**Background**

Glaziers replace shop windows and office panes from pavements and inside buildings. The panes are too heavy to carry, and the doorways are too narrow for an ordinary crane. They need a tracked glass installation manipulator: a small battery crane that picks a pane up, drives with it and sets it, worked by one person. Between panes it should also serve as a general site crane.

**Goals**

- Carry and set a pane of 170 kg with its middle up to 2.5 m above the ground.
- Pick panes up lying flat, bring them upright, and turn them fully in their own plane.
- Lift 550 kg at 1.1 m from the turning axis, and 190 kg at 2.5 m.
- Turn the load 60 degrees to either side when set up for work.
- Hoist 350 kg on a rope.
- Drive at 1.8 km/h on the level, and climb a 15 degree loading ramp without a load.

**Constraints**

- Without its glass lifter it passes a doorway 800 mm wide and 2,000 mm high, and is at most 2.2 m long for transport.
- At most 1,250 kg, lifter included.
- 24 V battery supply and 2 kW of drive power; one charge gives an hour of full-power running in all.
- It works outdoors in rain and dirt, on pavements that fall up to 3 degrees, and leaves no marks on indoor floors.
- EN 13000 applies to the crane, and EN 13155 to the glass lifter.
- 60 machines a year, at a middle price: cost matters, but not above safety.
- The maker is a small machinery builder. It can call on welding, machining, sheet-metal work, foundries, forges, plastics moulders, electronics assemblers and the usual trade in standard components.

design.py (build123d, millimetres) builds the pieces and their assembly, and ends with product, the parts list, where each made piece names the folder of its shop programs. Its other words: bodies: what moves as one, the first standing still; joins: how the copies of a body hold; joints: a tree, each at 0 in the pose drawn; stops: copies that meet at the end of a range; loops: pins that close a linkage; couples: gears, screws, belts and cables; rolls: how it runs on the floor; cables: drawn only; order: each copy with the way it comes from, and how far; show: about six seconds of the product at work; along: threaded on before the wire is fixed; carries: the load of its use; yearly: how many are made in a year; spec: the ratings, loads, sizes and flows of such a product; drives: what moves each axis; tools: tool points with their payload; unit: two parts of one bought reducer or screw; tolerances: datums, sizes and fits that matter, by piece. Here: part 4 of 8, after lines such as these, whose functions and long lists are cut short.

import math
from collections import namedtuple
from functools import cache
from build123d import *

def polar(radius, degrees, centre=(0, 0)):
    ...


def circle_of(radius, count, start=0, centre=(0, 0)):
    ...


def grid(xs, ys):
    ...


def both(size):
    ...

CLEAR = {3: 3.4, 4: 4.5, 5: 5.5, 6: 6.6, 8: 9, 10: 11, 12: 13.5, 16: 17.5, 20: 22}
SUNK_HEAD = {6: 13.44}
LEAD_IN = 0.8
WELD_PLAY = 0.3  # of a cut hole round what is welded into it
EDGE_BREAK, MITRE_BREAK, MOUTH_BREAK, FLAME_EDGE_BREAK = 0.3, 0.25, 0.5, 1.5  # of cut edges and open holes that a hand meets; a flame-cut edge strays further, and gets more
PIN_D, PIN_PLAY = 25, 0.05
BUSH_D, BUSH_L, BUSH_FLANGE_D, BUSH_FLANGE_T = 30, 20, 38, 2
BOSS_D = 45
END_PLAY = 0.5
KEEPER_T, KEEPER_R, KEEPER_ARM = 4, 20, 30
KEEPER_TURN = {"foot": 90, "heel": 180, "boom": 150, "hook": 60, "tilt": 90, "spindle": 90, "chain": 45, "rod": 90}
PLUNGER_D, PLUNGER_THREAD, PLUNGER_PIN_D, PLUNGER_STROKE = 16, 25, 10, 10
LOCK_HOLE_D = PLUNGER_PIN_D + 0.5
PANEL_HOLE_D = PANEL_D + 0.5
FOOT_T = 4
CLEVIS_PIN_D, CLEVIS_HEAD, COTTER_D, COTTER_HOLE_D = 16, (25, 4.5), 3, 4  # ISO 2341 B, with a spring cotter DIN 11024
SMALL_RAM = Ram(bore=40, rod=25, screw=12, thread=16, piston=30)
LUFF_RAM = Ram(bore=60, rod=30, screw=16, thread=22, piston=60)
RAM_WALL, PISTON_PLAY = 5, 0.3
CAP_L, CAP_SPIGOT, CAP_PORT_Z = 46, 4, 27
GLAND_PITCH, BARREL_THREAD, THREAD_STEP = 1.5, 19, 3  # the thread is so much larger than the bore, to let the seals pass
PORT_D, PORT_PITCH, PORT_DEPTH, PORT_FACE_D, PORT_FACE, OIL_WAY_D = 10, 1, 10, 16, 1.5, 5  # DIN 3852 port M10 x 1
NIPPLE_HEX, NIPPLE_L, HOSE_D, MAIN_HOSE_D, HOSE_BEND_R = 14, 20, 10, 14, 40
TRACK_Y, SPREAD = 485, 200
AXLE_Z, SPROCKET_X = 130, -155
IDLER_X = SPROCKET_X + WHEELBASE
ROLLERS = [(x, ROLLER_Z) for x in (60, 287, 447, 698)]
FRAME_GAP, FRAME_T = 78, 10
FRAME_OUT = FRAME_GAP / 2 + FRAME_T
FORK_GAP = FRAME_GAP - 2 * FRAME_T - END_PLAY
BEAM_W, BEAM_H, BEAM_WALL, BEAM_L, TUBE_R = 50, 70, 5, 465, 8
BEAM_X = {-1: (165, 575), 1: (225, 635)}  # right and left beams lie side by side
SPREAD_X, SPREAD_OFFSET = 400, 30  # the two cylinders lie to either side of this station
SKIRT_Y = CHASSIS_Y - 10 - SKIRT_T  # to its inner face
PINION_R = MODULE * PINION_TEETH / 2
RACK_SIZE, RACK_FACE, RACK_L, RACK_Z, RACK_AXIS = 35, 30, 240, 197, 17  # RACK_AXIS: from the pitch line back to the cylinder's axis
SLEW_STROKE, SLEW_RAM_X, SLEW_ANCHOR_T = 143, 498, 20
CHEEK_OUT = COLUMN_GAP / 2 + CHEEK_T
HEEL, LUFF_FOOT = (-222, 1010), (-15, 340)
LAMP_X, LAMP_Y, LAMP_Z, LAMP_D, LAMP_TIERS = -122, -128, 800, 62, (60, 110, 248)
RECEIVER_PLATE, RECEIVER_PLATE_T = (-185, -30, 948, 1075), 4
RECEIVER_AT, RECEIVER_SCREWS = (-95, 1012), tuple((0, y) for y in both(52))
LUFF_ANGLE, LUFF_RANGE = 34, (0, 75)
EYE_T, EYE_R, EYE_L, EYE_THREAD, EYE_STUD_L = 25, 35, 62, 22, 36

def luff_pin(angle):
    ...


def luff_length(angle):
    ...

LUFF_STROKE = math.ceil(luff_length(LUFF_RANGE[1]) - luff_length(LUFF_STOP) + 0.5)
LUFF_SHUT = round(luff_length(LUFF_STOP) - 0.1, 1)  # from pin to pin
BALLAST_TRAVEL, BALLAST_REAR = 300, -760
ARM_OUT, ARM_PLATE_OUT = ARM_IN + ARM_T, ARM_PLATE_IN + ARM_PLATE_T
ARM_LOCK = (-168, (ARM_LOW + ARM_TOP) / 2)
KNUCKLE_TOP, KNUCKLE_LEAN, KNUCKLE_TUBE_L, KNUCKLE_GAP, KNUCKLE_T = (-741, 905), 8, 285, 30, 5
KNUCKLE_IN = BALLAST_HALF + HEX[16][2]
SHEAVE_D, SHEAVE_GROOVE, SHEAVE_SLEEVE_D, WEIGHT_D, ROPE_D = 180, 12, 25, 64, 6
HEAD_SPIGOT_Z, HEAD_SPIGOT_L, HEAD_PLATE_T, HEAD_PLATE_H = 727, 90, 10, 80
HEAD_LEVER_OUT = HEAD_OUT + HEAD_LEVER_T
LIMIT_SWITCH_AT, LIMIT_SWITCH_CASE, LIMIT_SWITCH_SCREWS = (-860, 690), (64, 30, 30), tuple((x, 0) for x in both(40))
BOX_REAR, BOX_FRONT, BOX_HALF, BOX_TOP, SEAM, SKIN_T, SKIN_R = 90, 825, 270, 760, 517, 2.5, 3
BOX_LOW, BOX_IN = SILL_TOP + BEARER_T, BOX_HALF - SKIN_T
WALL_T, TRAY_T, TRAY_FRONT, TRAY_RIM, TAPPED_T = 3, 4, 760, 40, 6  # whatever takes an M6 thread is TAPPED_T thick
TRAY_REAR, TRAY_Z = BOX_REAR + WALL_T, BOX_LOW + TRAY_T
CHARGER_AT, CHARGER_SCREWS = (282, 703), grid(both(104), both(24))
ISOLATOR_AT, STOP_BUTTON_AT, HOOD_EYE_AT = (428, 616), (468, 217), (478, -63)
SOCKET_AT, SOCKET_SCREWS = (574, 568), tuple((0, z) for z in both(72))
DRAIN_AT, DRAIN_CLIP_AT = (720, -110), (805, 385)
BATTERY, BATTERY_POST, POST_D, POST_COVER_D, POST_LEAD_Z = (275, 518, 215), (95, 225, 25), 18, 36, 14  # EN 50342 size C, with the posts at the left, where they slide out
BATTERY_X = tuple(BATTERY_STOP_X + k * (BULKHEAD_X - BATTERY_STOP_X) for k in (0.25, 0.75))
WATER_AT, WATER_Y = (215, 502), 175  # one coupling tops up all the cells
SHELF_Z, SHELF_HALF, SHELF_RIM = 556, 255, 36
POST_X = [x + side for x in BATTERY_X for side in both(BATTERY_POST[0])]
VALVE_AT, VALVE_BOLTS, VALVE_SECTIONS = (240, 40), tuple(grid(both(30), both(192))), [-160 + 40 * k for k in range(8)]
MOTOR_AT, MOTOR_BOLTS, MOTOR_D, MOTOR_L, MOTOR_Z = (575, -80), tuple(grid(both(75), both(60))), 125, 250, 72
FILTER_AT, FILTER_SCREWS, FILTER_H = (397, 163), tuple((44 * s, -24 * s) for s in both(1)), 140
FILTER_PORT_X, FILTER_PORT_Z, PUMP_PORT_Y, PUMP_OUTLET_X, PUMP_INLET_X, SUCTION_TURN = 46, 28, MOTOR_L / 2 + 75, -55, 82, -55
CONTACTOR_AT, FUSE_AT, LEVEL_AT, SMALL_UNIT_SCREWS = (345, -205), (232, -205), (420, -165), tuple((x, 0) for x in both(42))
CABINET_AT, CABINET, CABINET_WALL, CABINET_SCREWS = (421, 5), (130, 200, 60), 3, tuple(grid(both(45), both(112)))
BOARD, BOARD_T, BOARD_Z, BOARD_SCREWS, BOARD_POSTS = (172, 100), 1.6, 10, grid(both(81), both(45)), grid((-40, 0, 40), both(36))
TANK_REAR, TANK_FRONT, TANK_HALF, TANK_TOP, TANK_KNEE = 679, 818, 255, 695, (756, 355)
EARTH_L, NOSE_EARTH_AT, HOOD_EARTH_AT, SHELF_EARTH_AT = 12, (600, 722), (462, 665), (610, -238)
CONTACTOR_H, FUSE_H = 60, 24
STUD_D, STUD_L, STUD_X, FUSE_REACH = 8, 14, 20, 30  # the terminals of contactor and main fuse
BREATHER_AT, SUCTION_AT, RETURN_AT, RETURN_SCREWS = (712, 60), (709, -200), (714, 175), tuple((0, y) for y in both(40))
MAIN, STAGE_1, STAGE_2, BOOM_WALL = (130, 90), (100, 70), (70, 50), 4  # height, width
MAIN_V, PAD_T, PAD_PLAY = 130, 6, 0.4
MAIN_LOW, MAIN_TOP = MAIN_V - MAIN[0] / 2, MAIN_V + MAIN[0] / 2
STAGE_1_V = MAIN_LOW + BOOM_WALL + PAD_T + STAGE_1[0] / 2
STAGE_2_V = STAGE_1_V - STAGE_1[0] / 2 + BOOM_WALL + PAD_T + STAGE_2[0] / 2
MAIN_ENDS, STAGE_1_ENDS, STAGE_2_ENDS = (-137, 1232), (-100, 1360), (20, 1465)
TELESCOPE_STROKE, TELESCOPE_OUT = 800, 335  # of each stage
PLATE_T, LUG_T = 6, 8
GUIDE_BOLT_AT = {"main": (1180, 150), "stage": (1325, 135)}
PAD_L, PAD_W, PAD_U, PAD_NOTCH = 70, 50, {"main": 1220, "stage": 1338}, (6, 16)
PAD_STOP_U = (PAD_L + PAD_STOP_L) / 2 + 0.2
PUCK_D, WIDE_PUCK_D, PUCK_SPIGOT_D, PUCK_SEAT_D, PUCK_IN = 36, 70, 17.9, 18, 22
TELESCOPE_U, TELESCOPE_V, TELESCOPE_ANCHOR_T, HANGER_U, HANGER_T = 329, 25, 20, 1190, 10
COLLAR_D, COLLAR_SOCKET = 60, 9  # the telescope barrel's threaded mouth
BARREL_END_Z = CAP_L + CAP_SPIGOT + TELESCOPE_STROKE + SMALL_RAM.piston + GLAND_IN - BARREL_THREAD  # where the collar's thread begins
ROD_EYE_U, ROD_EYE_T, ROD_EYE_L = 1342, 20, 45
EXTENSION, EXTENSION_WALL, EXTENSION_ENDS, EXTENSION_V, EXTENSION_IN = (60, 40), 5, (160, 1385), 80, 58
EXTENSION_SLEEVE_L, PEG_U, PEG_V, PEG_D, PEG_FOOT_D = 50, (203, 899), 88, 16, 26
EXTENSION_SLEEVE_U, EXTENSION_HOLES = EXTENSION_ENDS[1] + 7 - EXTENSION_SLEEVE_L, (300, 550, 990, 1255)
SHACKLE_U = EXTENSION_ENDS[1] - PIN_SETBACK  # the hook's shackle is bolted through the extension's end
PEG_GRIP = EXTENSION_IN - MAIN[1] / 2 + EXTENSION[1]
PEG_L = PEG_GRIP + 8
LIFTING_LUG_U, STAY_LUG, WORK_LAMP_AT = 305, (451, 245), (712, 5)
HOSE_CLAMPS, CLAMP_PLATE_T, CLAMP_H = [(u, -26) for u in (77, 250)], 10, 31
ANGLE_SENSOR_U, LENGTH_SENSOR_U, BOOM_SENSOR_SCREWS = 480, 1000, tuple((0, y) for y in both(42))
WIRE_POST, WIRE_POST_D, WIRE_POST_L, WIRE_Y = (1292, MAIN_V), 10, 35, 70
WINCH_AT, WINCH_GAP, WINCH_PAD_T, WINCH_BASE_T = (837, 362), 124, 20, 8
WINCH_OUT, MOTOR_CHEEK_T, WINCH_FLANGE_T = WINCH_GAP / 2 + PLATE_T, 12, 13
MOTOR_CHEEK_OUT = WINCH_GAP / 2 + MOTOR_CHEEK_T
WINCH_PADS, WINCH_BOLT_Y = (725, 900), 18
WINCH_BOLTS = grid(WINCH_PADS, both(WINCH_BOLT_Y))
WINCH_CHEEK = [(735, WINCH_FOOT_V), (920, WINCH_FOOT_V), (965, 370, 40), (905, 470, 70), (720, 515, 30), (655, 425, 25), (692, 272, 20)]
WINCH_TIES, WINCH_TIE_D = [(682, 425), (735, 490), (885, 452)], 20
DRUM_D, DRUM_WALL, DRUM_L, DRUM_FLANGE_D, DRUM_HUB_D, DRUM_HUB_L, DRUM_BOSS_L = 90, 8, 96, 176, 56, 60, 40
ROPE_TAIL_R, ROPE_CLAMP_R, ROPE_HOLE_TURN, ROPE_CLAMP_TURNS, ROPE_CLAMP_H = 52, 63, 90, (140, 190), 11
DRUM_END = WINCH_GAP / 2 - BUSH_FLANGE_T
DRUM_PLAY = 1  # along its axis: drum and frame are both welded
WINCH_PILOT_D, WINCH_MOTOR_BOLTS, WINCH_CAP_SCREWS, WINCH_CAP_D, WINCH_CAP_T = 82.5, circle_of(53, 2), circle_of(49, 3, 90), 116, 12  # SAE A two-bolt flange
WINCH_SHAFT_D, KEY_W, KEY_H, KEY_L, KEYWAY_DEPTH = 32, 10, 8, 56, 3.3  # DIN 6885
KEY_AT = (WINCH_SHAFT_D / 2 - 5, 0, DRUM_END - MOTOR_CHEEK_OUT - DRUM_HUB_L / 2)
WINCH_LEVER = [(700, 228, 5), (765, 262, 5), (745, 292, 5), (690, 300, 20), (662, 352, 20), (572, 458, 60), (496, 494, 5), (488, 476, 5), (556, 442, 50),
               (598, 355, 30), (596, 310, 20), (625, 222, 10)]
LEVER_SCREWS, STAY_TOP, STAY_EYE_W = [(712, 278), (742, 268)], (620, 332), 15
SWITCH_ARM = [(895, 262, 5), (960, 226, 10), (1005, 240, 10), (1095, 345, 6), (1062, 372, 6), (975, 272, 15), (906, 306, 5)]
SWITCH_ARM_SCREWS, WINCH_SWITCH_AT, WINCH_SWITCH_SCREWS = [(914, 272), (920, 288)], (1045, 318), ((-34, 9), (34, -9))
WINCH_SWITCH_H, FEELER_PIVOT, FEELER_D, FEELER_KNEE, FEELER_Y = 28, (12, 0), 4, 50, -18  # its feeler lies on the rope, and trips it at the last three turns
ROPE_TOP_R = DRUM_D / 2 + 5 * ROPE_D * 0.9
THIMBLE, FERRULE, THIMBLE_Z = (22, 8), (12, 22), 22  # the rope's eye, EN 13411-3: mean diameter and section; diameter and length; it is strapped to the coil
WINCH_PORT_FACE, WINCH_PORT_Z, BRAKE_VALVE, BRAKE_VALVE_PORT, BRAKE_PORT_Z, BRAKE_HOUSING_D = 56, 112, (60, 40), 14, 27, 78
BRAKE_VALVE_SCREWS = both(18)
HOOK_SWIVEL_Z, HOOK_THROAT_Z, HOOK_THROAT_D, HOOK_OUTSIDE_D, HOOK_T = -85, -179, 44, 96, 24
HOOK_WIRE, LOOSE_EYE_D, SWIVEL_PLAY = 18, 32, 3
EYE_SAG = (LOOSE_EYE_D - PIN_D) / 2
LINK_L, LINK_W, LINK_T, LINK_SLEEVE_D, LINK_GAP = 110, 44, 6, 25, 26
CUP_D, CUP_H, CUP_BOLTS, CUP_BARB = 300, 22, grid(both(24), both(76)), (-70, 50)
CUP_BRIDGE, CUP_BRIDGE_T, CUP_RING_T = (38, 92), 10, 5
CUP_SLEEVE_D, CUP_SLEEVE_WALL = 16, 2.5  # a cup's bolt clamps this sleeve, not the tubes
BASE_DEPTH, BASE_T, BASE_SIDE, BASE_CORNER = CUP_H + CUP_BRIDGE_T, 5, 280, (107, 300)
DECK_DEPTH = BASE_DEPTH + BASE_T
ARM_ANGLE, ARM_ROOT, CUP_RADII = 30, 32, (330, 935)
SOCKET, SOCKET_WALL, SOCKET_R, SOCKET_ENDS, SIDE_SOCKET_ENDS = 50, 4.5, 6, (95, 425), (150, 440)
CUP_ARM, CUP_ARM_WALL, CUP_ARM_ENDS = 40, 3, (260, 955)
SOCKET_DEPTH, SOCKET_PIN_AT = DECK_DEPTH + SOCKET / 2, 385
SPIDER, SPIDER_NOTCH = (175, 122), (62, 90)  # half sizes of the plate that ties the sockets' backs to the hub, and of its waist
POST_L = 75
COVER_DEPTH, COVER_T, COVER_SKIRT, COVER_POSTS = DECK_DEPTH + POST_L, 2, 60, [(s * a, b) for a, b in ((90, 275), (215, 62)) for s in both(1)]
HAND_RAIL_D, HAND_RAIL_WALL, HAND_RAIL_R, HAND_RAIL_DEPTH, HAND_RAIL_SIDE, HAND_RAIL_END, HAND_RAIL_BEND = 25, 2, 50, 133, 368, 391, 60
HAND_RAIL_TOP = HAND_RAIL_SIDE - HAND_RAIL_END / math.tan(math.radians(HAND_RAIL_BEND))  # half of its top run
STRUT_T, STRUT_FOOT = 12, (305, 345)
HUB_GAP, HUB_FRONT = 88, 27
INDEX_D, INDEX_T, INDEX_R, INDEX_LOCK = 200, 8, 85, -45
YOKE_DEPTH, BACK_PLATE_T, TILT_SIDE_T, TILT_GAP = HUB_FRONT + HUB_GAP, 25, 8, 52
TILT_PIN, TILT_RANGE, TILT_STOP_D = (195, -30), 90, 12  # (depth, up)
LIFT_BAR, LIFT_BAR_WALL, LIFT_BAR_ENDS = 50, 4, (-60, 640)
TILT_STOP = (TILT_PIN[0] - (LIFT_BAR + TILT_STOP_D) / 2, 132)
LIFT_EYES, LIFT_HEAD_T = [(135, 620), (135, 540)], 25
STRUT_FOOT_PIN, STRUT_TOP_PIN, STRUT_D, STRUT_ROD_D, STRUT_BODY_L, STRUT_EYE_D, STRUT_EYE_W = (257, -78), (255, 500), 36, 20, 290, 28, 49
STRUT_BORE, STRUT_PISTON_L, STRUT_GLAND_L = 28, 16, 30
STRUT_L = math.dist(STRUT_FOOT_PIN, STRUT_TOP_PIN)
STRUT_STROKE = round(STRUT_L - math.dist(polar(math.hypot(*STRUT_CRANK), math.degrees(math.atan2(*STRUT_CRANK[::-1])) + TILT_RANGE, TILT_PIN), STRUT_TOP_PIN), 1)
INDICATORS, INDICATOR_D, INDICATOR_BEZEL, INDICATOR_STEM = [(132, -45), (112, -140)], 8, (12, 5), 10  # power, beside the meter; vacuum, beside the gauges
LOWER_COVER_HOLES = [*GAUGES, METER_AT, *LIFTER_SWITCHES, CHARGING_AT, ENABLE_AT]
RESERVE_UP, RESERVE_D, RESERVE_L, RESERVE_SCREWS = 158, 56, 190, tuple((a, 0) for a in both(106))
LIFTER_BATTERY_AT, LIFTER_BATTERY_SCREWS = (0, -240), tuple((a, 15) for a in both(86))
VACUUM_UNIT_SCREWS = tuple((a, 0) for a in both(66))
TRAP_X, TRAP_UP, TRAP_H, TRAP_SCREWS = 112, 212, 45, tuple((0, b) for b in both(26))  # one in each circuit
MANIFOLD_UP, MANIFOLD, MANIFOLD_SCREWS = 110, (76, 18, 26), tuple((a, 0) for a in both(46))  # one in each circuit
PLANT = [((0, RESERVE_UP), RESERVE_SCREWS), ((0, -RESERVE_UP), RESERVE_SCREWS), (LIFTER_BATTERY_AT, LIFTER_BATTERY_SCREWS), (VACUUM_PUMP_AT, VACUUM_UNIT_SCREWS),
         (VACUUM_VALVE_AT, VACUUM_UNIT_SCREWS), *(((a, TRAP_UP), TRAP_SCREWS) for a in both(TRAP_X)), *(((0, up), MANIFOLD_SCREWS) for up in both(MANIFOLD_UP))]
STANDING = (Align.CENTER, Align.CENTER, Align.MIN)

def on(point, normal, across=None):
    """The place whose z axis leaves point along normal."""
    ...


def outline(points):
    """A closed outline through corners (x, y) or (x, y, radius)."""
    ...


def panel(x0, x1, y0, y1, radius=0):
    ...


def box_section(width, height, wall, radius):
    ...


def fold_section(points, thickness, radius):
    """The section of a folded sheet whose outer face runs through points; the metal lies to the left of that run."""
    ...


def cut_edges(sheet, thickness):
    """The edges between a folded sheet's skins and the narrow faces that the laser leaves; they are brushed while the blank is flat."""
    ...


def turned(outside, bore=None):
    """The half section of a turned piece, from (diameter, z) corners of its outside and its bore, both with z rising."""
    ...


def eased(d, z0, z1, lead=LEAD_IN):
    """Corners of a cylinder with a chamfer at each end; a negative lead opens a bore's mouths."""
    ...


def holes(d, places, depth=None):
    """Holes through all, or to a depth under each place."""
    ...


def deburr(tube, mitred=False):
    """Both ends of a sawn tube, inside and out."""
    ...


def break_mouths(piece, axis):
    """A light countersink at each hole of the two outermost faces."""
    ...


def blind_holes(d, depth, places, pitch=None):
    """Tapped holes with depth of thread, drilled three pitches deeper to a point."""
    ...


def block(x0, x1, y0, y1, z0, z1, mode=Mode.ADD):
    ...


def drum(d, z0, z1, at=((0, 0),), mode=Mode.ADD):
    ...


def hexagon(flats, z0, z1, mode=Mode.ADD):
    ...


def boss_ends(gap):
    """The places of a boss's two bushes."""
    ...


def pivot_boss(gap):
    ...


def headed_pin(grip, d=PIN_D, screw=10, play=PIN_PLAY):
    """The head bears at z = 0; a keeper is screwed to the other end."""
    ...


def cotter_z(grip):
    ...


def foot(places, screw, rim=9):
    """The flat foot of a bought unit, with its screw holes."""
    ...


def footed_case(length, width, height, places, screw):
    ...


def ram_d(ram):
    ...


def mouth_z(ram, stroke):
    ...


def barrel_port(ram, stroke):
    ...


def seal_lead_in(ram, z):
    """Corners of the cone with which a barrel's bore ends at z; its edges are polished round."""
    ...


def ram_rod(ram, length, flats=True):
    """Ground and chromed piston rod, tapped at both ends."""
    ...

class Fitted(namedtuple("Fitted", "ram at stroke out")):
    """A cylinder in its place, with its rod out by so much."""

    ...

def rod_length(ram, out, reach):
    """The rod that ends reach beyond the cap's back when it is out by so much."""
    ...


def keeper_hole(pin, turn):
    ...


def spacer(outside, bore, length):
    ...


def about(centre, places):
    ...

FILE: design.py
def make_telescope_barrel():
    with BuildPart() as part:
        revolve(turned([(ram_d(SMALL_RAM), CAP_L), (ram_d(SMALL_RAM), BARREL_END_Z)], [(SMALL_RAM.bore, CAP_L), *seal_lead_in(SMALL_RAM, BARREL_END_Z)]), Axis.Z)
        holes(OIL_WAY_D, [barrel_port(SMALL_RAM, TELESCOPE_STROKE)], 2 * RAM_WALL)
    return part.part


def make_barrel_mouth():
    # The long barrel doesn't go on the lathe, so its thread is in a collar that is slipped over it and welded outside
    low, mouth = BARREL_END_Z - COLLAR_SOCKET, mouth_z(SMALL_RAM, TELESCOPE_STROKE)
    socket, thread = ram_d(SMALL_RAM) + 0.1, SMALL_RAM.bore + THREAD_STEP
    bore = [*eased(socket, low, mouth, -0.5)[:2], (socket, BARREL_END_Z), (thread, BARREL_END_Z), *eased(thread, low, mouth, -0.5)[2:]]
    with BuildPart() as part:
        revolve(turned(eased(COLLAR_D, low, mouth), bore), Axis.Z)
    return part.part


def make_telescope_rod():
    return ram_rod(SMALL_RAM, rod_length(SMALL_RAM, 0, ROD_EYE_U - ROD_EYE_L - TELESCOPE_U), flats=False)


@cache
def make_rod_eye():
    with BuildPart() as part:
        with BuildSketch():
            Circle(22)
            add(panel(-ROD_EYE_L, 0, *both(16)))
        extrude(amount=ROD_EYE_T)
        Hole((PIN_D + 0.5) / 2)
        blind_holes(12, 20, [on((-ROD_EYE_L, 0, ROD_EYE_T / 2), (-1, 0, 0))])
    return part.part


def make_eye_spacer():
    return spacer(34, PIN_D + 0.5, (STAGE_1[1] - ROD_EYE_T) / 2)


def make_rod_eye_pin():
    return headed_pin(STAGE_1[1] + 2 * PLATE_T + END_PLAY)


@cache
def make_hand_extension():
    with BuildPart() as part:
        extrude(Plane.XY.offset(EXTENSION_ENDS[0]) * box_section(*EXTENSION, EXTENSION_WALL, TUBE_R), EXTENSION_ENDS[1] - EXTENSION_ENDS[0])
        deburr(part.part)
        holes(PEG_D + 0.5, [on((PEG_V - EXTENSION_V, 0, u), (0, 1, 0)) for u in PEG_U])
        holes(CLEAR[16], [on((0, 0, u), (0, 1, 0)) for u in (*EXTENSION_HOLES, SHACKLE_U)])
        break_mouths(part.part, Axis.Y)
    return part.part


@cache
def make_extension_sleeve():
    with BuildPart() as part:
        extrude(box_section(*STAGE_2, EXTENSION_WALL, TUBE_R), EXTENSION_SLEEVE_L)
        holes(CLEAR[16], [on((0, 0, SHACKLE_U - EXTENSION_SLEEVE_U), (0, 1, 0))])
    return part.part


@cache
def make_stow_peg():
    shoulder = EXTENSION_IN - MAIN[1] / 2
    with BuildPart() as part:
        revolve(turned([(PEG_FOOT_D, 0), *eased(PEG_FOOT_D, 0, shoulder)[2:], (PEG_D, shoulder), *eased(PEG_D, 0, PEG_L)[2:]]), Axis.Z)
        holes(COTTER_HOLE_D, [on((0, 0, cotter_z(PEG_GRIP)), (0, 1, 0))])
    return part.part


@cache
def make_lifting_lug():
    with BuildPart() as part:
        extrude(outline([(-45, 0), (45, 0), (24, 76, 26), (-24, 76, 26)]), HANGER_T)
        holes(30, [(0, 46)])
    return part.part


@cache
def make_stay_lug():
    u, v = STAY_LUG
    with BuildPart() as part:
        extrude(outline([(u - 35, MAIN_TOP - 30, 4), (u + 25, MAIN_TOP - 30, 4), (u + 15, v + 15, 12), (u - 15, v + 15, 12)]), LUG_T)
        holes(8, [STAY_LUG])
    return part.part


@cache
def make_work_lamp_lug():
    u, v = WORK_LAMP_AT
    with BuildPart() as part:
        extrude(outline([(u - 30, 95, 4), (u - 32, v - 32, 8), (u + 30, v - 28, 8), (u + 33, 95, 4)]), LUG_T)
        holes(8, [WORK_LAMP_AT])
    return part.part


@cache
def make_work_lamp():
    """On its swivel strap, which is bolted at the origin."""
    with BuildPart() as part:
        extrude(outline([(-95, -9), (10, -9, 6), (10, 9, 6), (-95, 9)]), FOOT_T)
        Hole(CLEAR[8] / 2)
        extrude(Plane.XY.offset(-20) * panel(-135, -90, -32, 32, 6), 50)
    return part.part


@cache
def make_clamp_plate():
    with BuildPart() as part:
        extrude(panel(*both(16), *both(11), 3), CLAMP_PLATE_T)
        Hole(6 / 2)
    return part.part


@cache
def make_hose_clamp():
    """A twin clamp of two tiers, DIN 3015."""
    with BuildPart() as part:
        block(-14, 14, -19, 19, 0, CLAMP_H)
        holes(HOSE_D, [on((0, y, z), (1, 0, 0)) for y, z in grid(both(10), (8, 22))])
        Hole(CLEAR[6] / 2)
    return part.part


def make_angle_sensor():
    return footed_case(45, 60, 24, BOOM_SENSOR_SCREWS, 4)


def make_length_sensor():
    return footed_case(90, 66, 50, BOOM_SENSOR_SCREWS, 4)


def make_wire_post():
    """The length sensor's wire is hooked into it."""
    with BuildPart() as part:
        drum(WIRE_POST_D, 0, WIRE_POST_L)
        holes(3, [on((0, 0, WIRE_Y - STAGE_1[1] / 2 - PLATE_T), (1, 0, 0))])
    return part.part


# ======== Winch ========


@cache
def make_winch_pad():
    with BuildPart() as part:
        extrude(panel(*both(25), *both(36), 4), WINCH_PAD_T)
        holes(10, [(0, y) for y in both(WINCH_BOLT_Y)])
    return part.part


def winch_plate(rear, front, right, left):
    with BuildPart() as part:
        extrude(panel(rear, front, right, left, 8), WINCH_BASE_T)
        holes(CLEAR[10], WINCH_BOLTS)
    return part.part


def make_winch_base():
    return winch_plate(640, 975, *both(WINCH_OUT - 2))


def make_winch_foot():
    return winch_plate(708, 930, -WINCH_OUT, MOTOR_CHEEK_OUT)


def winch_cheek(thickness, screw, screws):
    with BuildPart() as part:
        extrude(outline(WINCH_CHEEK), thickness)
        holes(WINCH_PILOT_D + WELD_PLAY, [WINCH_AT])
        holes(screw, [(WINCH_AT[0] + u, WINCH_AT[1] + v) for u, v in screws])
        holes(CLEAR[8], WINCH_TIES)
    return part.part


def make_winch_motor_cheek():
    return winch_cheek(MOTOR_CHEEK_T, 12, WINCH_MOTOR_BOLTS)


def make_winch_cap_cheek():
    with BuildPart() as part:
        add(winch_cheek(PLATE_T, 6, WINCH_CAP_SCREWS))
        holes(6, LEVER_SCREWS + SWITCH_ARM_SCREWS)
    return part.part


@cache
def make_winch_tie():
    with BuildPart() as part:
        drum(WINCH_TIE_D, *both(WINCH_GAP / 2))
        blind_holes(8, 18, [on((0, 0, s * WINCH_GAP / 2), (0, 0, s)) for s in both(1)])
    return part.part


def make_winch_guard():
    with BuildPart() as part:
        with BuildSketch():
            for a, b in zip(WINCH_TIES, WINCH_TIES[1:]):
                SlotCenterPoint(((a[0] + b[0]) / 2, (a[1] + b[1]) / 2), a, 22)
        extrude(amount=FOOT_T)
        holes(CLEAR[8], WINCH_TIES)
    return part.part


def make_drum_tube():
    with BuildPart() as part:
        drum(DRUM_D, *both(DRUM_L / 2))
        Hole(DRUM_D / 2 - DRUM_WALL)
    return part.part


@cache
def make_drum_flange():
    with BuildPart() as part:
        drum(DRUM_FLANGE_D, 0, PLATE_T)
        Hole((DRUM_HUB_D + WELD_PLAY) / 2)
        holes(8, [polar(ROPE_TAIL_R, ROPE_HOLE_TURN)])  # for the rope's end
        holes(6, [polar(ROPE_CLAMP_R, turn) for turn in ROPE_CLAMP_TURNS])
    return part.part


@cache
def make_rope_clamp():
    """Its screw is at the origin; the rope's tail lies in the groove, toward -x."""
    with BuildPart() as part:
        extrude(panel(-18, 8, -8, 8, 2), ROPE_CLAMP_H)
        with Locations((ROPE_TAIL_R - ROPE_CLAMP_R, 0, 0)):
            Box(ROPE_D + 1, 16, ROPE_D - 0.5, align=STANDING, mode=Mode.SUBTRACT)
        with Locations((0, 0, ROPE_CLAMP_H)):
            CounterSinkHole(CLEAR[6] / 2, SUNK_HEAD[6] / 2, counter_sink_angle=90)
    return part.part


def drum_hub(bore, length):
    """Its outer face is z = 0."""
    with BuildPart() as part:
        revolve(turned(eased(DRUM_HUB_D, -length, 0), eased(bore, -length, 0, -LEAD_IN)), Axis.Z)
    return part.part


def make_drum_boss():
    return drum_hub(BUSH_D, DRUM_BOSS_L)


def make_drum_hub():
    with BuildPart() as part:
        add(drum_hub(WINCH_SHAFT_D, DRUM_HUB_L))
        block(0, WINCH_SHAFT_D / 2 + KEYWAY_DEPTH, *both(KEY_W / 2), -DRUM_HUB_L, 0, Mode.SUBTRACT)
    return part.part


def make_winch_cap():
    """Carries the stub axle; the cheek's outer face is z = 0."""
    stub, tip, shoulder = PIN_D - PIN_PLAY, -PLATE_T - BUSH_L - 4, DRUM_PLAY - PLATE_T
    with BuildPart() as part:
        revolve(turned([*eased(stub, tip, 0)[:2], (stub, shoulder), *eased(WINCH_PILOT_D, shoulder, 0)[:2], (WINCH_PILOT_D, 0), *eased(WINCH_CAP_D, 0, PLATE_T),
                        (WINCH_PILOT_D, PLATE_T), (WINCH_PILOT_D - 10, WINCH_CAP_T)]), Axis.Z)
        holes(CLEAR[6], WINCH_CAP_SCREWS)
    return part.part


def brake_valve_screws(out=0):
    return [on((x, -WINCH_PORT_FACE - out, WINCH_PORT_Z), (0, -1, 0)) for x in BRAKE_VALVE_SCREWS]


def brake_valve_port(side):
    return on((-BRAKE_VALVE[0] / 2, -WINCH_PORT_FACE - BRAKE_VALVE[1] / 2, WINCH_PORT_Z + side * BRAKE_VALVE_PORT), (-1, 0, 0))


def make_winch_brake_valve():
    """In the motor's own place; the two work lines come from behind."""
    half, high = BRAKE_VALVE[0] / 2, BRAKE_VALVE[1]
    with BuildPart() as part:
        block(-half, half, -WINCH_PORT_FACE - high, -WINCH_PORT_FACE, WINCH_PORT_Z - half, WINCH_PORT_Z + half)
        with Locations(*[brake_valve_port(side) for side in both(1)]):
            Cylinder(NIPPLE_HEX / 2, NIPPLE_L, align=STANDING)
        with Locations(on((half, -WINCH_PORT_FACE - high / 2, WINCH_PORT_Z), (1, 0, 0))):
            Cylinder(11, 24, align=STANDING)  # the counterbalance cartridge
        holes(CLEAR[8], brake_valve_screws())
    return part.part


def make_winch_motor():
    """The cheek's outer face is z = 0."""
    with BuildPart() as part:
        with BuildSketch():
            SlotOverall(130, 40)
            Circle(48)
        extrude(amount=WINCH_FLANGE_T)
        drum(WINCH_PILOT_D, END_PLAY / 2 - PLATE_T, 0)
        drum(BRAKE_HOUSING_D, WINCH_FLANGE_T, 40)
        drum(86, 40, 150)
        block(-28, 28, -WINCH_PORT_FACE, 0, WINCH_PORT_Z - 28, WINCH_PORT_Z + 28)
        holes(8, brake_valve_screws(), 13)
        holes(CLEAR[12], WINCH_MOTOR_BOLTS, 15)
        drum(38.05, -PLATE_T, 30, mode=Mode.SUBTRACT)
        drum(44.1, 19.9, 30.1, mode=Mode.SUBTRACT)
    return part.part


def make_winch_key():
    with BuildPart() as part:
        with BuildSketch(Plane(KEY_AT, x_dir=(0, 0, 1), z_dir=(1, 0, 0))):
            SlotOverall(KEY_L, KEY_W)
        extrude(amount=KEY_H)
    return part.part


def make_winch_shaft():
    with BuildPart() as part:
        drum(WINCH_SHAFT_D - 0.02, DRUM_END - MOTOR_CHEEK_OUT - DRUM_HUB_L, 0)
        drum(38, DRUM_END - MOTOR_CHEEK_OUT, 30)
        drum(44, 20, 30)
        add(make_winch_key(), mode=Mode.SUBTRACT)
    return part.part


def make_winch_rope():
    """Five layers, as wound, with the eye on top."""
    turns = int(DRUM_L / ROPE_D)
    top = [(2 * ROPE_TOP_R - 3 * (k % 2 == 0), (k - turns) * ROPE_D / 2) for k in range(2 * turns + 1)]
    with BuildPart() as part:
        revolve(turned(top, [(DRUM_D, top[0][1]), (DRUM_D, top[-1][1])]), Axis.Z)
        with Locations(on((0, ROPE_TOP_R + 1, THIMBLE_Z), (0, 1, 0), (1, 0, 0))):
            Torus(THIMBLE[0] / 2, THIMBLE[1] / 2)
        with Locations(on((THIMBLE[0] / 2, ROPE_TOP_R + 1, THIMBLE_Z), (1, 0, 0))):
            Cylinder(FERRULE[0] / 2, FERRULE[1], align=STANDING)
    return part.part


def make_winch_lever():
    with BuildPart() as part:
        extrude(outline(WINCH_LEVER), LUG_T)
        holes(CLEAR[6], LEVER_SCREWS)
        holes(8, [STAY_TOP])
    return part.part


def make_winch_stay():
    length = math.dist(STAY_LUG, STAY_TOP)
    with BuildPart() as part:
        drum(20, *both(STAY_EYE_W / 2), [(0, 0), (length, 0)])
        with BuildPart(Plane.YZ):
            drum(8, 5, length - 5)
            drum(STAY_EYE_W - 1, 45, length - 14)
        holes(8.2, [(0, 0), (length, 0)])
    return part.part


def switch_place():
    return Pos(*WINCH_SWITCH_AT) * Rot(0, 0, 50)


def make_switch_arm():
    with BuildPart() as part:
        extrude(outline(SWITCH_ARM), PLATE_T)
        holes(CLEAR[6], SWITCH_ARM_SCREWS)
        holes(5, [switch_place() * Pos(*at) for at in WINCH_SWITCH_SCREWS])
    return part.part


def make_winch_switch():
    with BuildPart() as part:
        add(footed_case(52, 30, WINCH_SWITCH_H, WINCH_SWITCH_SCREWS, 5))
        drum(8.06, 10, WINCH_SWITCH_H, [FEELER_PIVOT], Mode.SUBTRACT)
        drum(12.1, 9.9, 14.1, [FEELER_PIVOT], Mode.SUBTRACT)
    return part.part


def make_rope_feeler():
    """The switch's spindle with its lever, in the switch's own place."""
    (x, y), top, inside = FEELER_PIVOT, WINCH_SWITCH_H + 7, -FEELER_Y - WINCH_OUT - PLATE_T
    knee, centre = Vector(x + FEELER_KNEE, y, inside), (switch_place().inverse() * Pos(*WINCH_AT, inside)).position
    reach = (centre - knee).length
    lean = math.asin((ROPE_TOP_R + FEELER_D / 2) / reach)
    with BuildPart() as part:
        drum(12, 10, 14, [FEELER_PIVOT])
        drum(8, 14, top, [FEELER_PIVOT])
        drum(16, WINCH_SWITCH_H + 1, top + 6, [FEELER_PIVOT])
        with BuildPart(Plane(origin=(x, y, top), z_dir=(1, 0, 0))):
            drum(FEELER_D + 2, 0, 80)
            drum(10, 80, 92)
        drum(FEELER_D + 1, inside - FEELER_D, top, [(knee.X, y)])
        with Locations(on(knee, (centre - knee).rotate(Axis.Z, -math.degrees(lean)))):
            Cylinder(FEELER_D / 2, reach * math.cos(lean) + 25, align=STANDING)
    return part.part


# ======== Hook ========


def make_hook_eye():
    with BuildPart() as part:
        with Locations(on((0, 0, -EYE_SAG), (0, 1, 0))):
            Torus((LOOSE_EYE_D + HOOK_WIRE) / 2, HOOK_WIRE / 2)
        revolve(turned([(36, HOOK_SWIVEL_Z), (48, HOOK_SWIVEL_Z + 6), (48, HOOK_SWIVEL_Z + 34), (HOOK_WIRE - 2, -38), (HOOK_WIRE - 2, -28)]), Axis.Z)
        revolve(hook_stem(SWIVEL_PLAY), Axis.Z, mode=Mode.SUBTRACT)
    return part.part


def hook_stem(play):
    return turned([(20 + play, HOOK_SWIVEL_Z - 22), (20 + play, HOOK_SWIVEL_Z + 14), (32 + play, HOOK_SWIVEL_Z + 14), (32 + play, HOOK_SWIVEL_Z + 26 + play)])


def make_hook():
    """With its safety latch shut."""
    neck, belly = HOOK_SWIVEL_Z - 18, HOOK_OUTSIDE_D / 2
    with BuildPart() as part:
        with BuildSketch(Plane.XZ):
            with Locations((0, HOOK_THROAT_Z)):
                Circle(belly)
            add(outline([(-belly + 2, HOOK_THROAT_Z + 12), (-14, neck), (14, neck), (14, neck - 14), (0, HOOK_THROAT_Z + 12)]))
            with Locations((0, HOOK_THROAT_Z)):
                Circle(HOOK_THROAT_D / 2, mode=Mode.SUBTRACT)
            add(outline([(-20, HOOK_THROAT_Z + 9), (2, neck - 22), (belly + 5, neck - 22), (belly + 5, HOOK_THROAT_Z + 26), (32, HOOK_THROAT_Z + 26),
                         (21, HOOK_THROAT_Z + 6)]), mode=Mode.SUBTRACT)
        extrude(amount=HOOK_T / 2, both=True)
        extrude(Plane.XZ * outline([(8, neck - 16), (12, neck - 12), (38, HOOK_THROAT_Z + 24), (32, HOOK_THROAT_Z + 22)]), 8, both=True)
        revolve(hook_stem(0), Axis.Z)
    return part.part


@cache
def make_link_plate():
    with BuildPart() as part:
        with BuildSketch():
            SlotCenterPoint((0, -LINK_L / 2), (0, 0), LINK_W)
        extrude(amount=LINK_T)
        holes(CLEAR[16], [(0, 0), (0, -LINK_L)])
    return part.part


def make_link_sleeve():
    return spacer(LINK_SLEEVE_D - 0.1, 16.5, LINK_GAP)


# ======== Vacuum lifter ========


def make_lift_bar():
    """z is up, x the depth behind the tilt pin."""
    with BuildPart() as part:
        extrude(Plane.XY.offset(LIFT_BAR_ENDS[0]) * box_section(LIFT_BAR, LIFT_BAR, LIFT_BAR_WALL, TUBE_R), LIFT_BAR_ENDS[1] - LIFT_BAR_ENDS[0])
        deburr(part.part)
        holes(PIN_D, [on((0, 0, TILT_PIN[1]), (0, 1, 0))])
    return part.part


def make_lift_head():
    face = TILT_PIN[0] - LIFT_BAR / 2
    with BuildPart() as part:
        extrude(outline([(face, LIFT_BAR_ENDS[1]), (face - 12, 650, 10), (103, 650, 20), (103, 510, 20), (face, 500)]), LIFT_HEAD_T)
        holes(LOOSE_EYE_D, LIFT_EYES)
    return part.part


@cache
def make_strut_lug():
    depth, up = STRUT_TOP_PIN
    with BuildPart() as part:
        extrude(outline([(TILT_PIN[0] - 10, up - 35, 5), (depth + 20, up - 20, 18), (depth + 20, up + 20, 18), (TILT_PIN[0] - 10, up + 35, 5)]), TILT_SIDE_T)
        holes(CLEVIS_PIN_D, [STRUT_TOP_PIN])
    return part.part


def strut_eye(z):
    with Locations(on((0, 0, z), (0, 1, 0))):
        Cylinder(STRUT_EYE_D / 2, STRUT_EYE_W)
        Hole(CLEVIS_PIN_D / 2)


def make_tilt_strut():
    gland = STRUT_BODY_L - STRUT_GLAND_L
    with BuildPart() as part:
        revolve(turned([(STRUT_ROD_D, 0), (STRUT_ROD_D, 16), *eased(STRUT_D, 18, STRUT_BODY_L, 2)]), Axis.Z)
        block(-14, 14, 0, 44, 160, 205)
        drum(12, 190, 420, [(0, 36)])
        with Locations(on((14, 30, 175), (1, 0, 0))):
            Cylinder(9, 14, align=STANDING)  # the knob of the lowering valve
        strut_eye(0)
        drum(STRUT_BORE, gland - STRUT_PISTON_L - STRUT_STROKE, gland, mode=Mode.SUBTRACT)
        drum(STRUT_ROD_D + 0.06, gland, STRUT_BODY_L, mode=Mode.SUBTRACT)
    return part.part


def make_tilt_strut_rod():
    gland = STRUT_BODY_L - STRUT_GLAND_L
    with BuildPart() as part:
        drum(STRUT_BORE - 0.06, gland - STRUT_PISTON_L, gland)
        drum(STRUT_ROD_D, gland, STRUT_L)
        strut_eye(STRUT_L)
    return part.part


@cache
def make_tilt_side():
    """In side view (depth, up); the keeper can go on either side."""
    front, (depth, up) = YOKE_DEPTH + BACK_PLATE_T, STRUT_FOOT_PIN
    with BuildPart() as part:
        with BuildSketch():
            add(outline([(front, -85), (depth + 20, up - 22, 20), (depth + 20, up + 22, 20), (225, 20, 40), (225, 150, 15), (front, 150, 5)]))
            add(panel(front + 10, front + 30, 15, 105, 6), mode=Mode.SUBTRACT)
        extrude(amount=TILT_SIDE_T)
        holes(PIN_D, [TILT_PIN])
        holes(TILT_STOP_D + WELD_PLAY, [TILT_STOP])
        holes(CLEVIS_PIN_D, [STRUT_FOOT_PIN])
        holes(6, [keeper_hole(TILT_PIN, KEEPER_TURN["tilt"])])
    return part.part


def make_tilt_back_plate():
    half = TILT_GAP / 2 + TILT_SIDE_T + 5
    with BuildPart() as part:
        extrude(outline([(-half, 118, 5), (half, 118, 5), (half, 0, 20), (88, -45, 20), (80, -90, 20), (-half, -90, 5)]), BACK_PLATE_T)
        Hole(PIN_D / 2)
        holes(PLUNGER_D, [polar(INDEX_R, INDEX_LOCK)])
        holes(6, [keeper_hole((0, 0), KEEPER_TURN["spindle"])])
    return part.part


@cache
def make_tilt_stop():
    with BuildPart() as part:
        drum(TILT_STOP_D, *both(TILT_GAP / 2 + TILT_SIDE_T))
    return part.part


def make_tilt_pin():
    return headed_pin(TILT_GAP + 2 * TILT_SIDE_T + END_PLAY)


def make_spindle():
    return headed_pin(HUB_GAP + BACK_PLATE_T)


def make_lifter_hub():
    return pivot_boss(HUB_GAP)


def make_index_disc():
    with BuildPart() as part:
        drum(INDEX_D, 0, INDEX_T)
        Hole((BOSS_D + WELD_PLAY) / 2)
        holes(LOCK_HOLE_D, circle_of(INDEX_R, 8))
    return part.part


def make_lifter_base():
    (a, b), tongue = BASE_CORNER, STRUT_T / 2 + 12
    half = [(BASE_SIDE, 0, 20), (a, b, 10), (tongue, b, 5), (tongue, STRUT_FOOT[1] + 5, 5), (-tongue, STRUT_FOOT[1] + 5, 5), (-tongue, b, 5), (-a, b, 10)]
    with BuildPart() as part:
        extrude(outline(half + [(-x, -y, r) for x, y, r in half]), BASE_T)
        Hole((BOSS_D + WELD_PLAY) / 2)
        holes(5, [at for unit_at, screws in PLANT for at in about(unit_at, screws)] + [(x, k * y) for x, y in COVER_POSTS for k in both(1)])
    return part.part


def make_lifter_spider():
    with BuildPart() as part:
        with BuildSketch():
            add(panel(*both(SPIDER[0]), *both(SPIDER[1]), 20))
            with Locations(*[(0, up) for up in both(SPIDER[1])]):
                RectangleRounded(2 * SPIDER_NOTCH[0], 2 * (SPIDER[1] - SPIDER_NOTCH[1]), 12, mode=Mode.SUBTRACT)
        extrude(amount=BASE_T)
        Hole((BOSS_D + WELD_PLAY) / 2)
    return part.part


def square_tube(size, wall, ends, bolts):
    """Along z, with x toward the back."""
    with BuildPart() as part:
        extrude(Plane.XY.offset(ends[0]) * box_section(size, size, wall, SOCKET_R), ends[1] - ends[0])
        deburr(part.part)
        holes(CUP_SLEEVE_D + 0.5, [on((0, 0, z), (1, 0, 0)) for z in bolts])
    return part.part


@cache
def make_arm_socket():
    return square_tube(SOCKET, SOCKET_WALL, SOCKET_ENDS, CUP_RADII[:1])


@cache
def make_side_socket():
    """For a further arm, which its pin locks."""
    with BuildPart() as part:
        add(square_tube(SOCKET, SOCKET_WALL, SIDE_SOCKET_ENDS, [SIDE_SOCKET_ENDS[1] - 25]))
        holes(CUP_SLEEVE_D + 0.5, [on((0, 0, SOCKET_PIN_AT), (0, 1, 0))])
    return part.part


@cache
def make_cup_arm():
    return square_tube(CUP_ARM, CUP_ARM_WALL, CUP_ARM_ENDS, CUP_RADII)


@cache
def make_cup_bridge():
    along, out = CUP_BRIDGE
    with BuildPart() as part:
        extrude(outline([(-along, -out, 14), (along, -out, 14), (along - 8, 0, 60), (along, out, 14), (-along, out, 14), (8 - along, 0, 60)]), CUP_BRIDGE_T)
        holes(CLEAR[8], CUP_BOLTS)
        Hole(10 / 2)
    return part.part


def cup_sleeve(tube):
    with BuildPart() as part:
        drum(CUP_SLEEVE_D, 0, SOCKET_DEPTH + tube / 2 - BASE_DEPTH)
        Hole(CUP_SLEEVE_D / 2 - CUP_SLEEVE_WALL)
    return part.part


@cache
def make_inner_cup_sleeve():
    return cup_sleeve(SOCKET)


@cache
def make_outer_cup_sleeve():
    return cup_sleeve(CUP_ARM)


@cache
def make_suction_cup():
    """Its lip lies on the glass at z = 0."""
    back = [(0, CUP_H - 4), (15, CUP_H - 4), (15, CUP_H), (CUP_D / 2 - 22, CUP_H), (CUP_D / 2 - 18, CUP_H - 5), (CUP_D / 2 - 8, CUP_H - 7), (CUP_D / 2, 2)]
    with BuildPart() as part:
        revolve(Plane.XZ * outline([*back, (CUP_D / 2, 0), (CUP_D / 2 - 16, 0), (CUP_D / 2 - 22, 5), (0, 5)]), Axis.Z)
        drum(8, CUP_H - 12, CUP_H, CUP_BOLTS, Mode.SUBTRACT)
        drum(10, CUP_H, CUP_H + 20, [CUP_BARB])
        holes(5, [(*CUP_BARB, CUP_H)])
    return part.part


@cache
def make_hand_rail():
    """One half."""
    with BuildPart() as part:
        with BuildLine():
            FilletPolyline((0, HAND_RAIL_END), (HAND_RAIL_TOP, HAND_RAIL_END), (HAND_RAIL_SIDE, 0), (HAND_RAIL_TOP, -HAND_RAIL_END), (0, -HAND_RAIL_END),
                           radius=HAND_RAIL_R)
        with BuildSketch(Plane((0, HAND_RAIL_END, 0), z_dir=(1, 0, 0))):
            Circle(HAND_RAIL_D / 2)
            Circle(HAND_RAIL_D / 2 - HAND_RAIL_WALL, mode=Mode.SUBTRACT)
        sweep()
    return part.part


@cache
def make_rail_strut():
    """In side view (up, depth)."""
    with BuildPart() as part:
        with BuildSketch():
            add(outline([(STRUT_FOOT[0], DECK_DEPTH), (STRUT_FOOT[1], DECK_DEPTH), (HAND_RAIL_END + 8, HAND_RAIL_DEPTH - 22, 10), (HAND_RAIL_END + 8, HAND_RAIL_DEPTH),
                         (HAND_RAIL_END - 18, HAND_RAIL_DEPTH)]))
            with Locations((HAND_RAIL_END, HAND_RAIL_DEPTH)):
                Circle(HAND_RAIL_D / 2, mode=Mode.SUBTRACT)
        extrude(amount=STRUT_T)
    return part.part


@cache
def make_rail_post():
    with BuildPart() as part:
        extrude(panel(*both(18), DECK_DEPTH + SOCKET, HAND_RAIL_DEPTH - HAND_RAIL_D / 2), STRUT_T)
    return part.part


def make_upper_cover(brushed=True):
    (a, b), t = BASE_CORNER, COVER_T
    with BuildPart() as part:
        with BuildSketch():
            add(outline([(BASE_SIDE, 1, 5), (a, b - 2 * t), (-a, b - 2 * t), (-BASE_SIDE, 1, 5)]))
            Circle(INDEX_D / 2 + 3, mode=Mode.SUBTRACT)
        top = extrude(amount=t, mode=Mode.PRIVATE)
        skirt = extrude(Plane.YZ * fold_section([(b, t - COVER_SKIRT), (b, t), (b - 10, t)], t, t), a, both=True, mode=Mode.PRIVATE)
        for leaf in (top, skirt.split(Plane.XZ.offset(2 * t - b), Keep.BOTTOM)):
            free = [edge for edge in cut_edges(leaf, t) if abs(edge.center().Y - (b - 2 * t)) > 0.01]
            add(leaf.solid().chamfer(EDGE_BREAK, None, free) if brushed else leaf)
        holes(CLEAR[5], COVER_POSTS)
    return part.part


def make_lower_cover(brushed=True):
    with BuildPart() as part:
        add(make_upper_cover(brushed))
        holes(PANEL_HOLE_D, [(-a, -b) for a, b in LOWER_COVER_HOLES])
        holes(INDICATOR_D, [(-a, -b) for a, b in INDICATORS])
    return part.part


@cache
def make_indicator_lamp():
    """The cover's face is z = 0."""
    with BuildPart() as part:
        drum(INDICATOR_BEZEL[0], 0, INDICATOR_BEZEL[1])
        fillet(part.edges().sort_by(Axis.Z)[-1], 3)
        drum(INDICATOR_D + 0.1, -INDICATOR_STEM, 0)
    return part.part


@cache
def make_cover_post():
    with BuildPart() as part:
        hexagon(8, 0, POST_L)
        drum(5, -BASE_T, 0)
        drum(5, POST_L - 12, POST_L, mode=Mode.SUBTRACT)
    return part.part


@cache
def make_vacuum_reserve():
    with BuildPart() as part:
        foot(RESERVE_SCREWS, 5)
        with Locations(on((0, 0, RESERVE_D / 2 + 1), (1, 0, 0))):
            Cylinder(RESERVE_D / 2, RESERVE_L)
    return part.part


def make_lifter_battery():
    return footed_case(151, 94, 65, LIFTER_BATTERY_SCREWS, 5)

def make_vacuum_pump():
    return footed_case(116, 56, 58, VACUUM_UNIT_SCREWS, 5)


def make_vacuum_valve():
    return footed_case(116, 36, 45, VACUUM_UNIT_SCREWS, 5)


def make_vacuum_manifold():
    return footed_case(*MANIFOLD, MANIFOLD_SCREWS, 5)


def make_vacuum_filter():
    return footed_case(32, 38, TRAP_H, TRAP_SCREWS, 5)


# ======== Where the pieces stand ========

WORLD = Location()
FORE, AFT, LEFT, RIGHT, UP, DOWN = (1, 0, 0), (-1, 0, 0), (0, 1, 0), (0, -1, 0), (0, 0, 1), (0, 0, -1)
SIDES = both(1)  # right, left


def upright(s, inner, thickness, x=0, z=0):
    """A plate drawn in side view, on side s, with its inner face that far from the middle."""
    return on((x, -inner if s < 0 else inner + thickness, z), RIGHT, FORE)


def across(x, y=0, z=0):
    """A plate drawn in end view, with its rear face at x."""
    return on((x, y, z), FORE, LEFT)


def outward(s, x, out, z):
    """On side s, facing away from the middle."""
    return on((x, s * out, z), (0, s, 0), (-s, 0, 0))


def kept(place, turn):
    """A keeper on the end of a pin, turned about it: the places of the keeper, the pin's bolt and the small bolt."""
    place = place * Rot(0, 0, turn)
    return place, place * Pos(0, 0, KEEPER_T), place * Pos(KEEPER_ARM, 0, KEEPER_T)


def spot(place, *point):
    return tuple((place * Pos(*point)).position)


def way(place, direction):
    return tuple((place * Pos(*direction)).position - place.position)

def track_plate(s, out, thickness, x=0, z=0):
    return upright(s, TRACK_Y + out, thickness, x, z)


def track_axle(s, x, z, out=0):
    return outward(s, x, TRACK_Y + out, z)


def track_faces(s, x, z, out):
    """On the outer and on the inner face of a track frame."""
    return [on((x, s * (TRACK_Y + k * out), z), (0, s * k, 0), FORE) for k in (1, -1)]


ROLLER_ENDS = [track_axle(s, *at) * end for s in SIDES for at in ROLLERS for end in boss_ends(FRAME_GAP)]
IDLER_ENDS = [track_axle(s, IDLER_X, AXLE_Z) * end for s in SIDES for end in boss_ends(FORK_GAP)]
BEAMS = [track_axle(s, x, AXLE_Z, -FRAME_OUT - BEAM_L) for s in SIDES for x in BEAM_X[s]]
SLEEVES = [outward(s, BEAM_X[s][k], 0, AXLE_Z) for k in range(2) for s in SIDES]  # the rear pair, then the front pair
SPREAD_RAMS = [Fitted(SMALL_RAM, on((SPREAD_X + s * SPREAD_OFFSET, -s * SKIRT_Y, AXLE_Z), (0, s, 0), (s, 0, 0)), SPREAD, SPREAD) for s in SIDES]
SLEW_RAM = Fitted(SMALL_RAM, on((SLEW_RAM_X, -PINION_R - RACK_AXIS, RACK_Z), AFT, LEFT), SLEW_STROKE, SLEW_STROKE / 2)

LUFF_AXIS = (Vector(luff_pin(LUFF_ANGLE)[0] - LUFF_FOOT[0], 0, luff_pin(LUFF_ANGLE)[1] - LUFF_FOOT[1])).normalized()
LUFF_LINE = on((LUFF_FOOT[0], 0, LUFF_FOOT[1]), LUFF_AXIS, (LUFF_AXIS.Z, 0, -LUFF_AXIS.X))  # z runs from the foot pin to the boom's pin
LUFF = Fitted(LUFF_RAM, LUFF_LINE * Pos(0, 0, EYE_L), LUFF_STROKE, luff_length(LUFF_ANGLE) - LUFF_SHUT)
LUFF_EYES = [LUFF_LINE * on((0, 0, z), LEFT, (0, 0, k)) for z, k in ((0, 1), (luff_length(LUFF_ANGLE), -1))]
SIGNAL = Pos(LAMP_X, LAMP_Y, LAMP_Z)
RECEIVER = outward(1, RECEIVER_AT[0], CHEEK_OUT + RECEIVER_PLATE_T, RECEIVER_AT[1])
KNUCKLE = Pos(KNUCKLE_TOP[0], -KNUCKLE_IN - KNUCKLE_T - STAGE_2[1] / 2, KNUCKLE_TOP[1]) * Rot(0, -KNUCKLE_LEAN, 0)
KNUCKLE_OUT = STAGE_2[1] / 2 + KNUCKLE_T
BALLAST_LOCK = outward(1, ARM_LOCK[0], ARM_OUT + 1, ARM_LOCK[1])
HOIST_LIMIT = outward(1, LIMIT_SWITCH_AT[0], HEAD_LEVER_OUT, LIMIT_SWITCH_AT[1])
HEAD_FOOT = on((BALLAST_REAR, 0, HEAD_SPIGOT_Z), FORE, UP)


def flank(s, at, out):
    """At a place (x, z) of the side view, on side s, facing outward."""
    return outward(s, at[0], out, at[1])


def side_point(at, y=0):
    return at[0], y, at[1]

VALVE, MOTOR, FILTER, CONTACTOR, FUSE, LEVEL, CONTROL = (Pos(*at, SHELF_Z) for at in (VALVE_AT, MOTOR_AT, FILTER_AT, CONTACTOR_AT, FUSE_AT, LEVEL_AT, CABINET_AT))
CONTROL_BOARD = CONTROL * Pos(0, 0, BOARD_Z) * Rot(0, 0, 90)
BATTERIES = [Pos(x, 0, TRAY_Z) for x in BATTERY_X]
POSTS = [Pos(x, BATTERY_POST[1], TRAY_Z + BATTERY[2]) * Rot(0, 0, turn) for x, turn in zip(POST_X, (-90, 0, 180, -90))]
BREATHER, SUCTION, RETURN = (Pos(*at, TANK_TOP + TAPPED_T) for at in (BREATHER_AT, SUCTION_AT, RETURN_AT))
SUCTION_ELBOW = SUCTION * Rot(0, 0, SUCTION_TURN)
WATER = on((BOX_REAR, *WATER_AT), AFT)
DRAIN = on((*DRAIN_AT, TRAY_Z), DOWN)
CHARGER = on(side_point(CHARGER_AT, -BOX_IN), LEFT, FORE)
ISOLATOR, CHARGE_SOCKET, STOP_BUTTON = flank(-1, ISOLATOR_AT, BOX_HALF), flank(-1, SOCKET_AT, BOX_HALF), Pos(*STOP_BUTTON_AT, BOX_TOP)
CHARGER_FUSE, CONTROL_FUSE = FUSE * Pos(STUD_X, 0, FUSE_H), CONTACTOR * Pos(-STUD_X, 0, CONTACTOR_H)
EARTHS = [on(side_point(NOSE_EARTH_AT, -BOX_IN), LEFT), on(side_point(HOOD_EARTH_AT, -BOX_IN), LEFT), Pos(*SHELF_EARTH_AT, SHELF_Z)]

BOOM = Pos(HEEL[0], 0, HEEL[1]) * Rot(0, -LUFF_ANGLE, 0)
FIRST, SECOND = BOOM * Pos(TELESCOPE_OUT, 0, 0), BOOM * Pos(2 * TELESCOPE_OUT, 0, 0)
ALONG, BACK, ABOVE, BELOW = (way(BOOM, direction) for direction in (FORE, AFT, UP, DOWN))
TELESCOPE_RAM = Fitted(SMALL_RAM, BOOM * on((TELESCOPE_U, 0, TELESCOPE_V), FORE, LEFT), TELESCOPE_STROKE, TELESCOPE_OUT)
SMALL_RAMS = [*SPREAD_RAMS, SLEW_RAM, TELESCOPE_RAM]
STAGES = [(FIRST, STAGE_1, STAGE_1_V, STAGE_1_ENDS[0] + PUCK_IN), (SECOND, STAGE_2, STAGE_2_V, STAGE_2_ENDS[0] + PUCK_IN)]
PUCK_TOPS = [stage * Pos(u, 0, v + size[0] / 2) for stage, size, v, u in STAGES]
MOUTHS = [(BOOM, MAIN, MAIN_V, "main"), (FIRST, STAGE_1, STAGE_1_V, "stage")]
THIN_PUCKS = [stage * Pos(u, 0, v) * on(at, at) for stage, size, v, u in STAGES for at in ((0, -size[1] / 2, 0), (0, size[1] / 2, 0), (0, 0, -size[0] / 2))]
GUIDE_BOLT_SEATS = [tube * flank(s, GUIDE_BOLT_AT[name], size[1] / 2 + PLATE_T) for tube, size, v, name in MOUTHS for s in SIDES]
MOUTH_PADS = [tube * Pos(PAD_U[name], 0, v - size[0] / 2 + BOOM_WALL) for tube, size, v, name in MOUTHS]
PAD_STOPS = [[pad * Rot(0, 0, turn) * Pos(-PAD_STOP_U, 0, 0) for turn in (0, 180)] for pad in MOUTH_PADS]
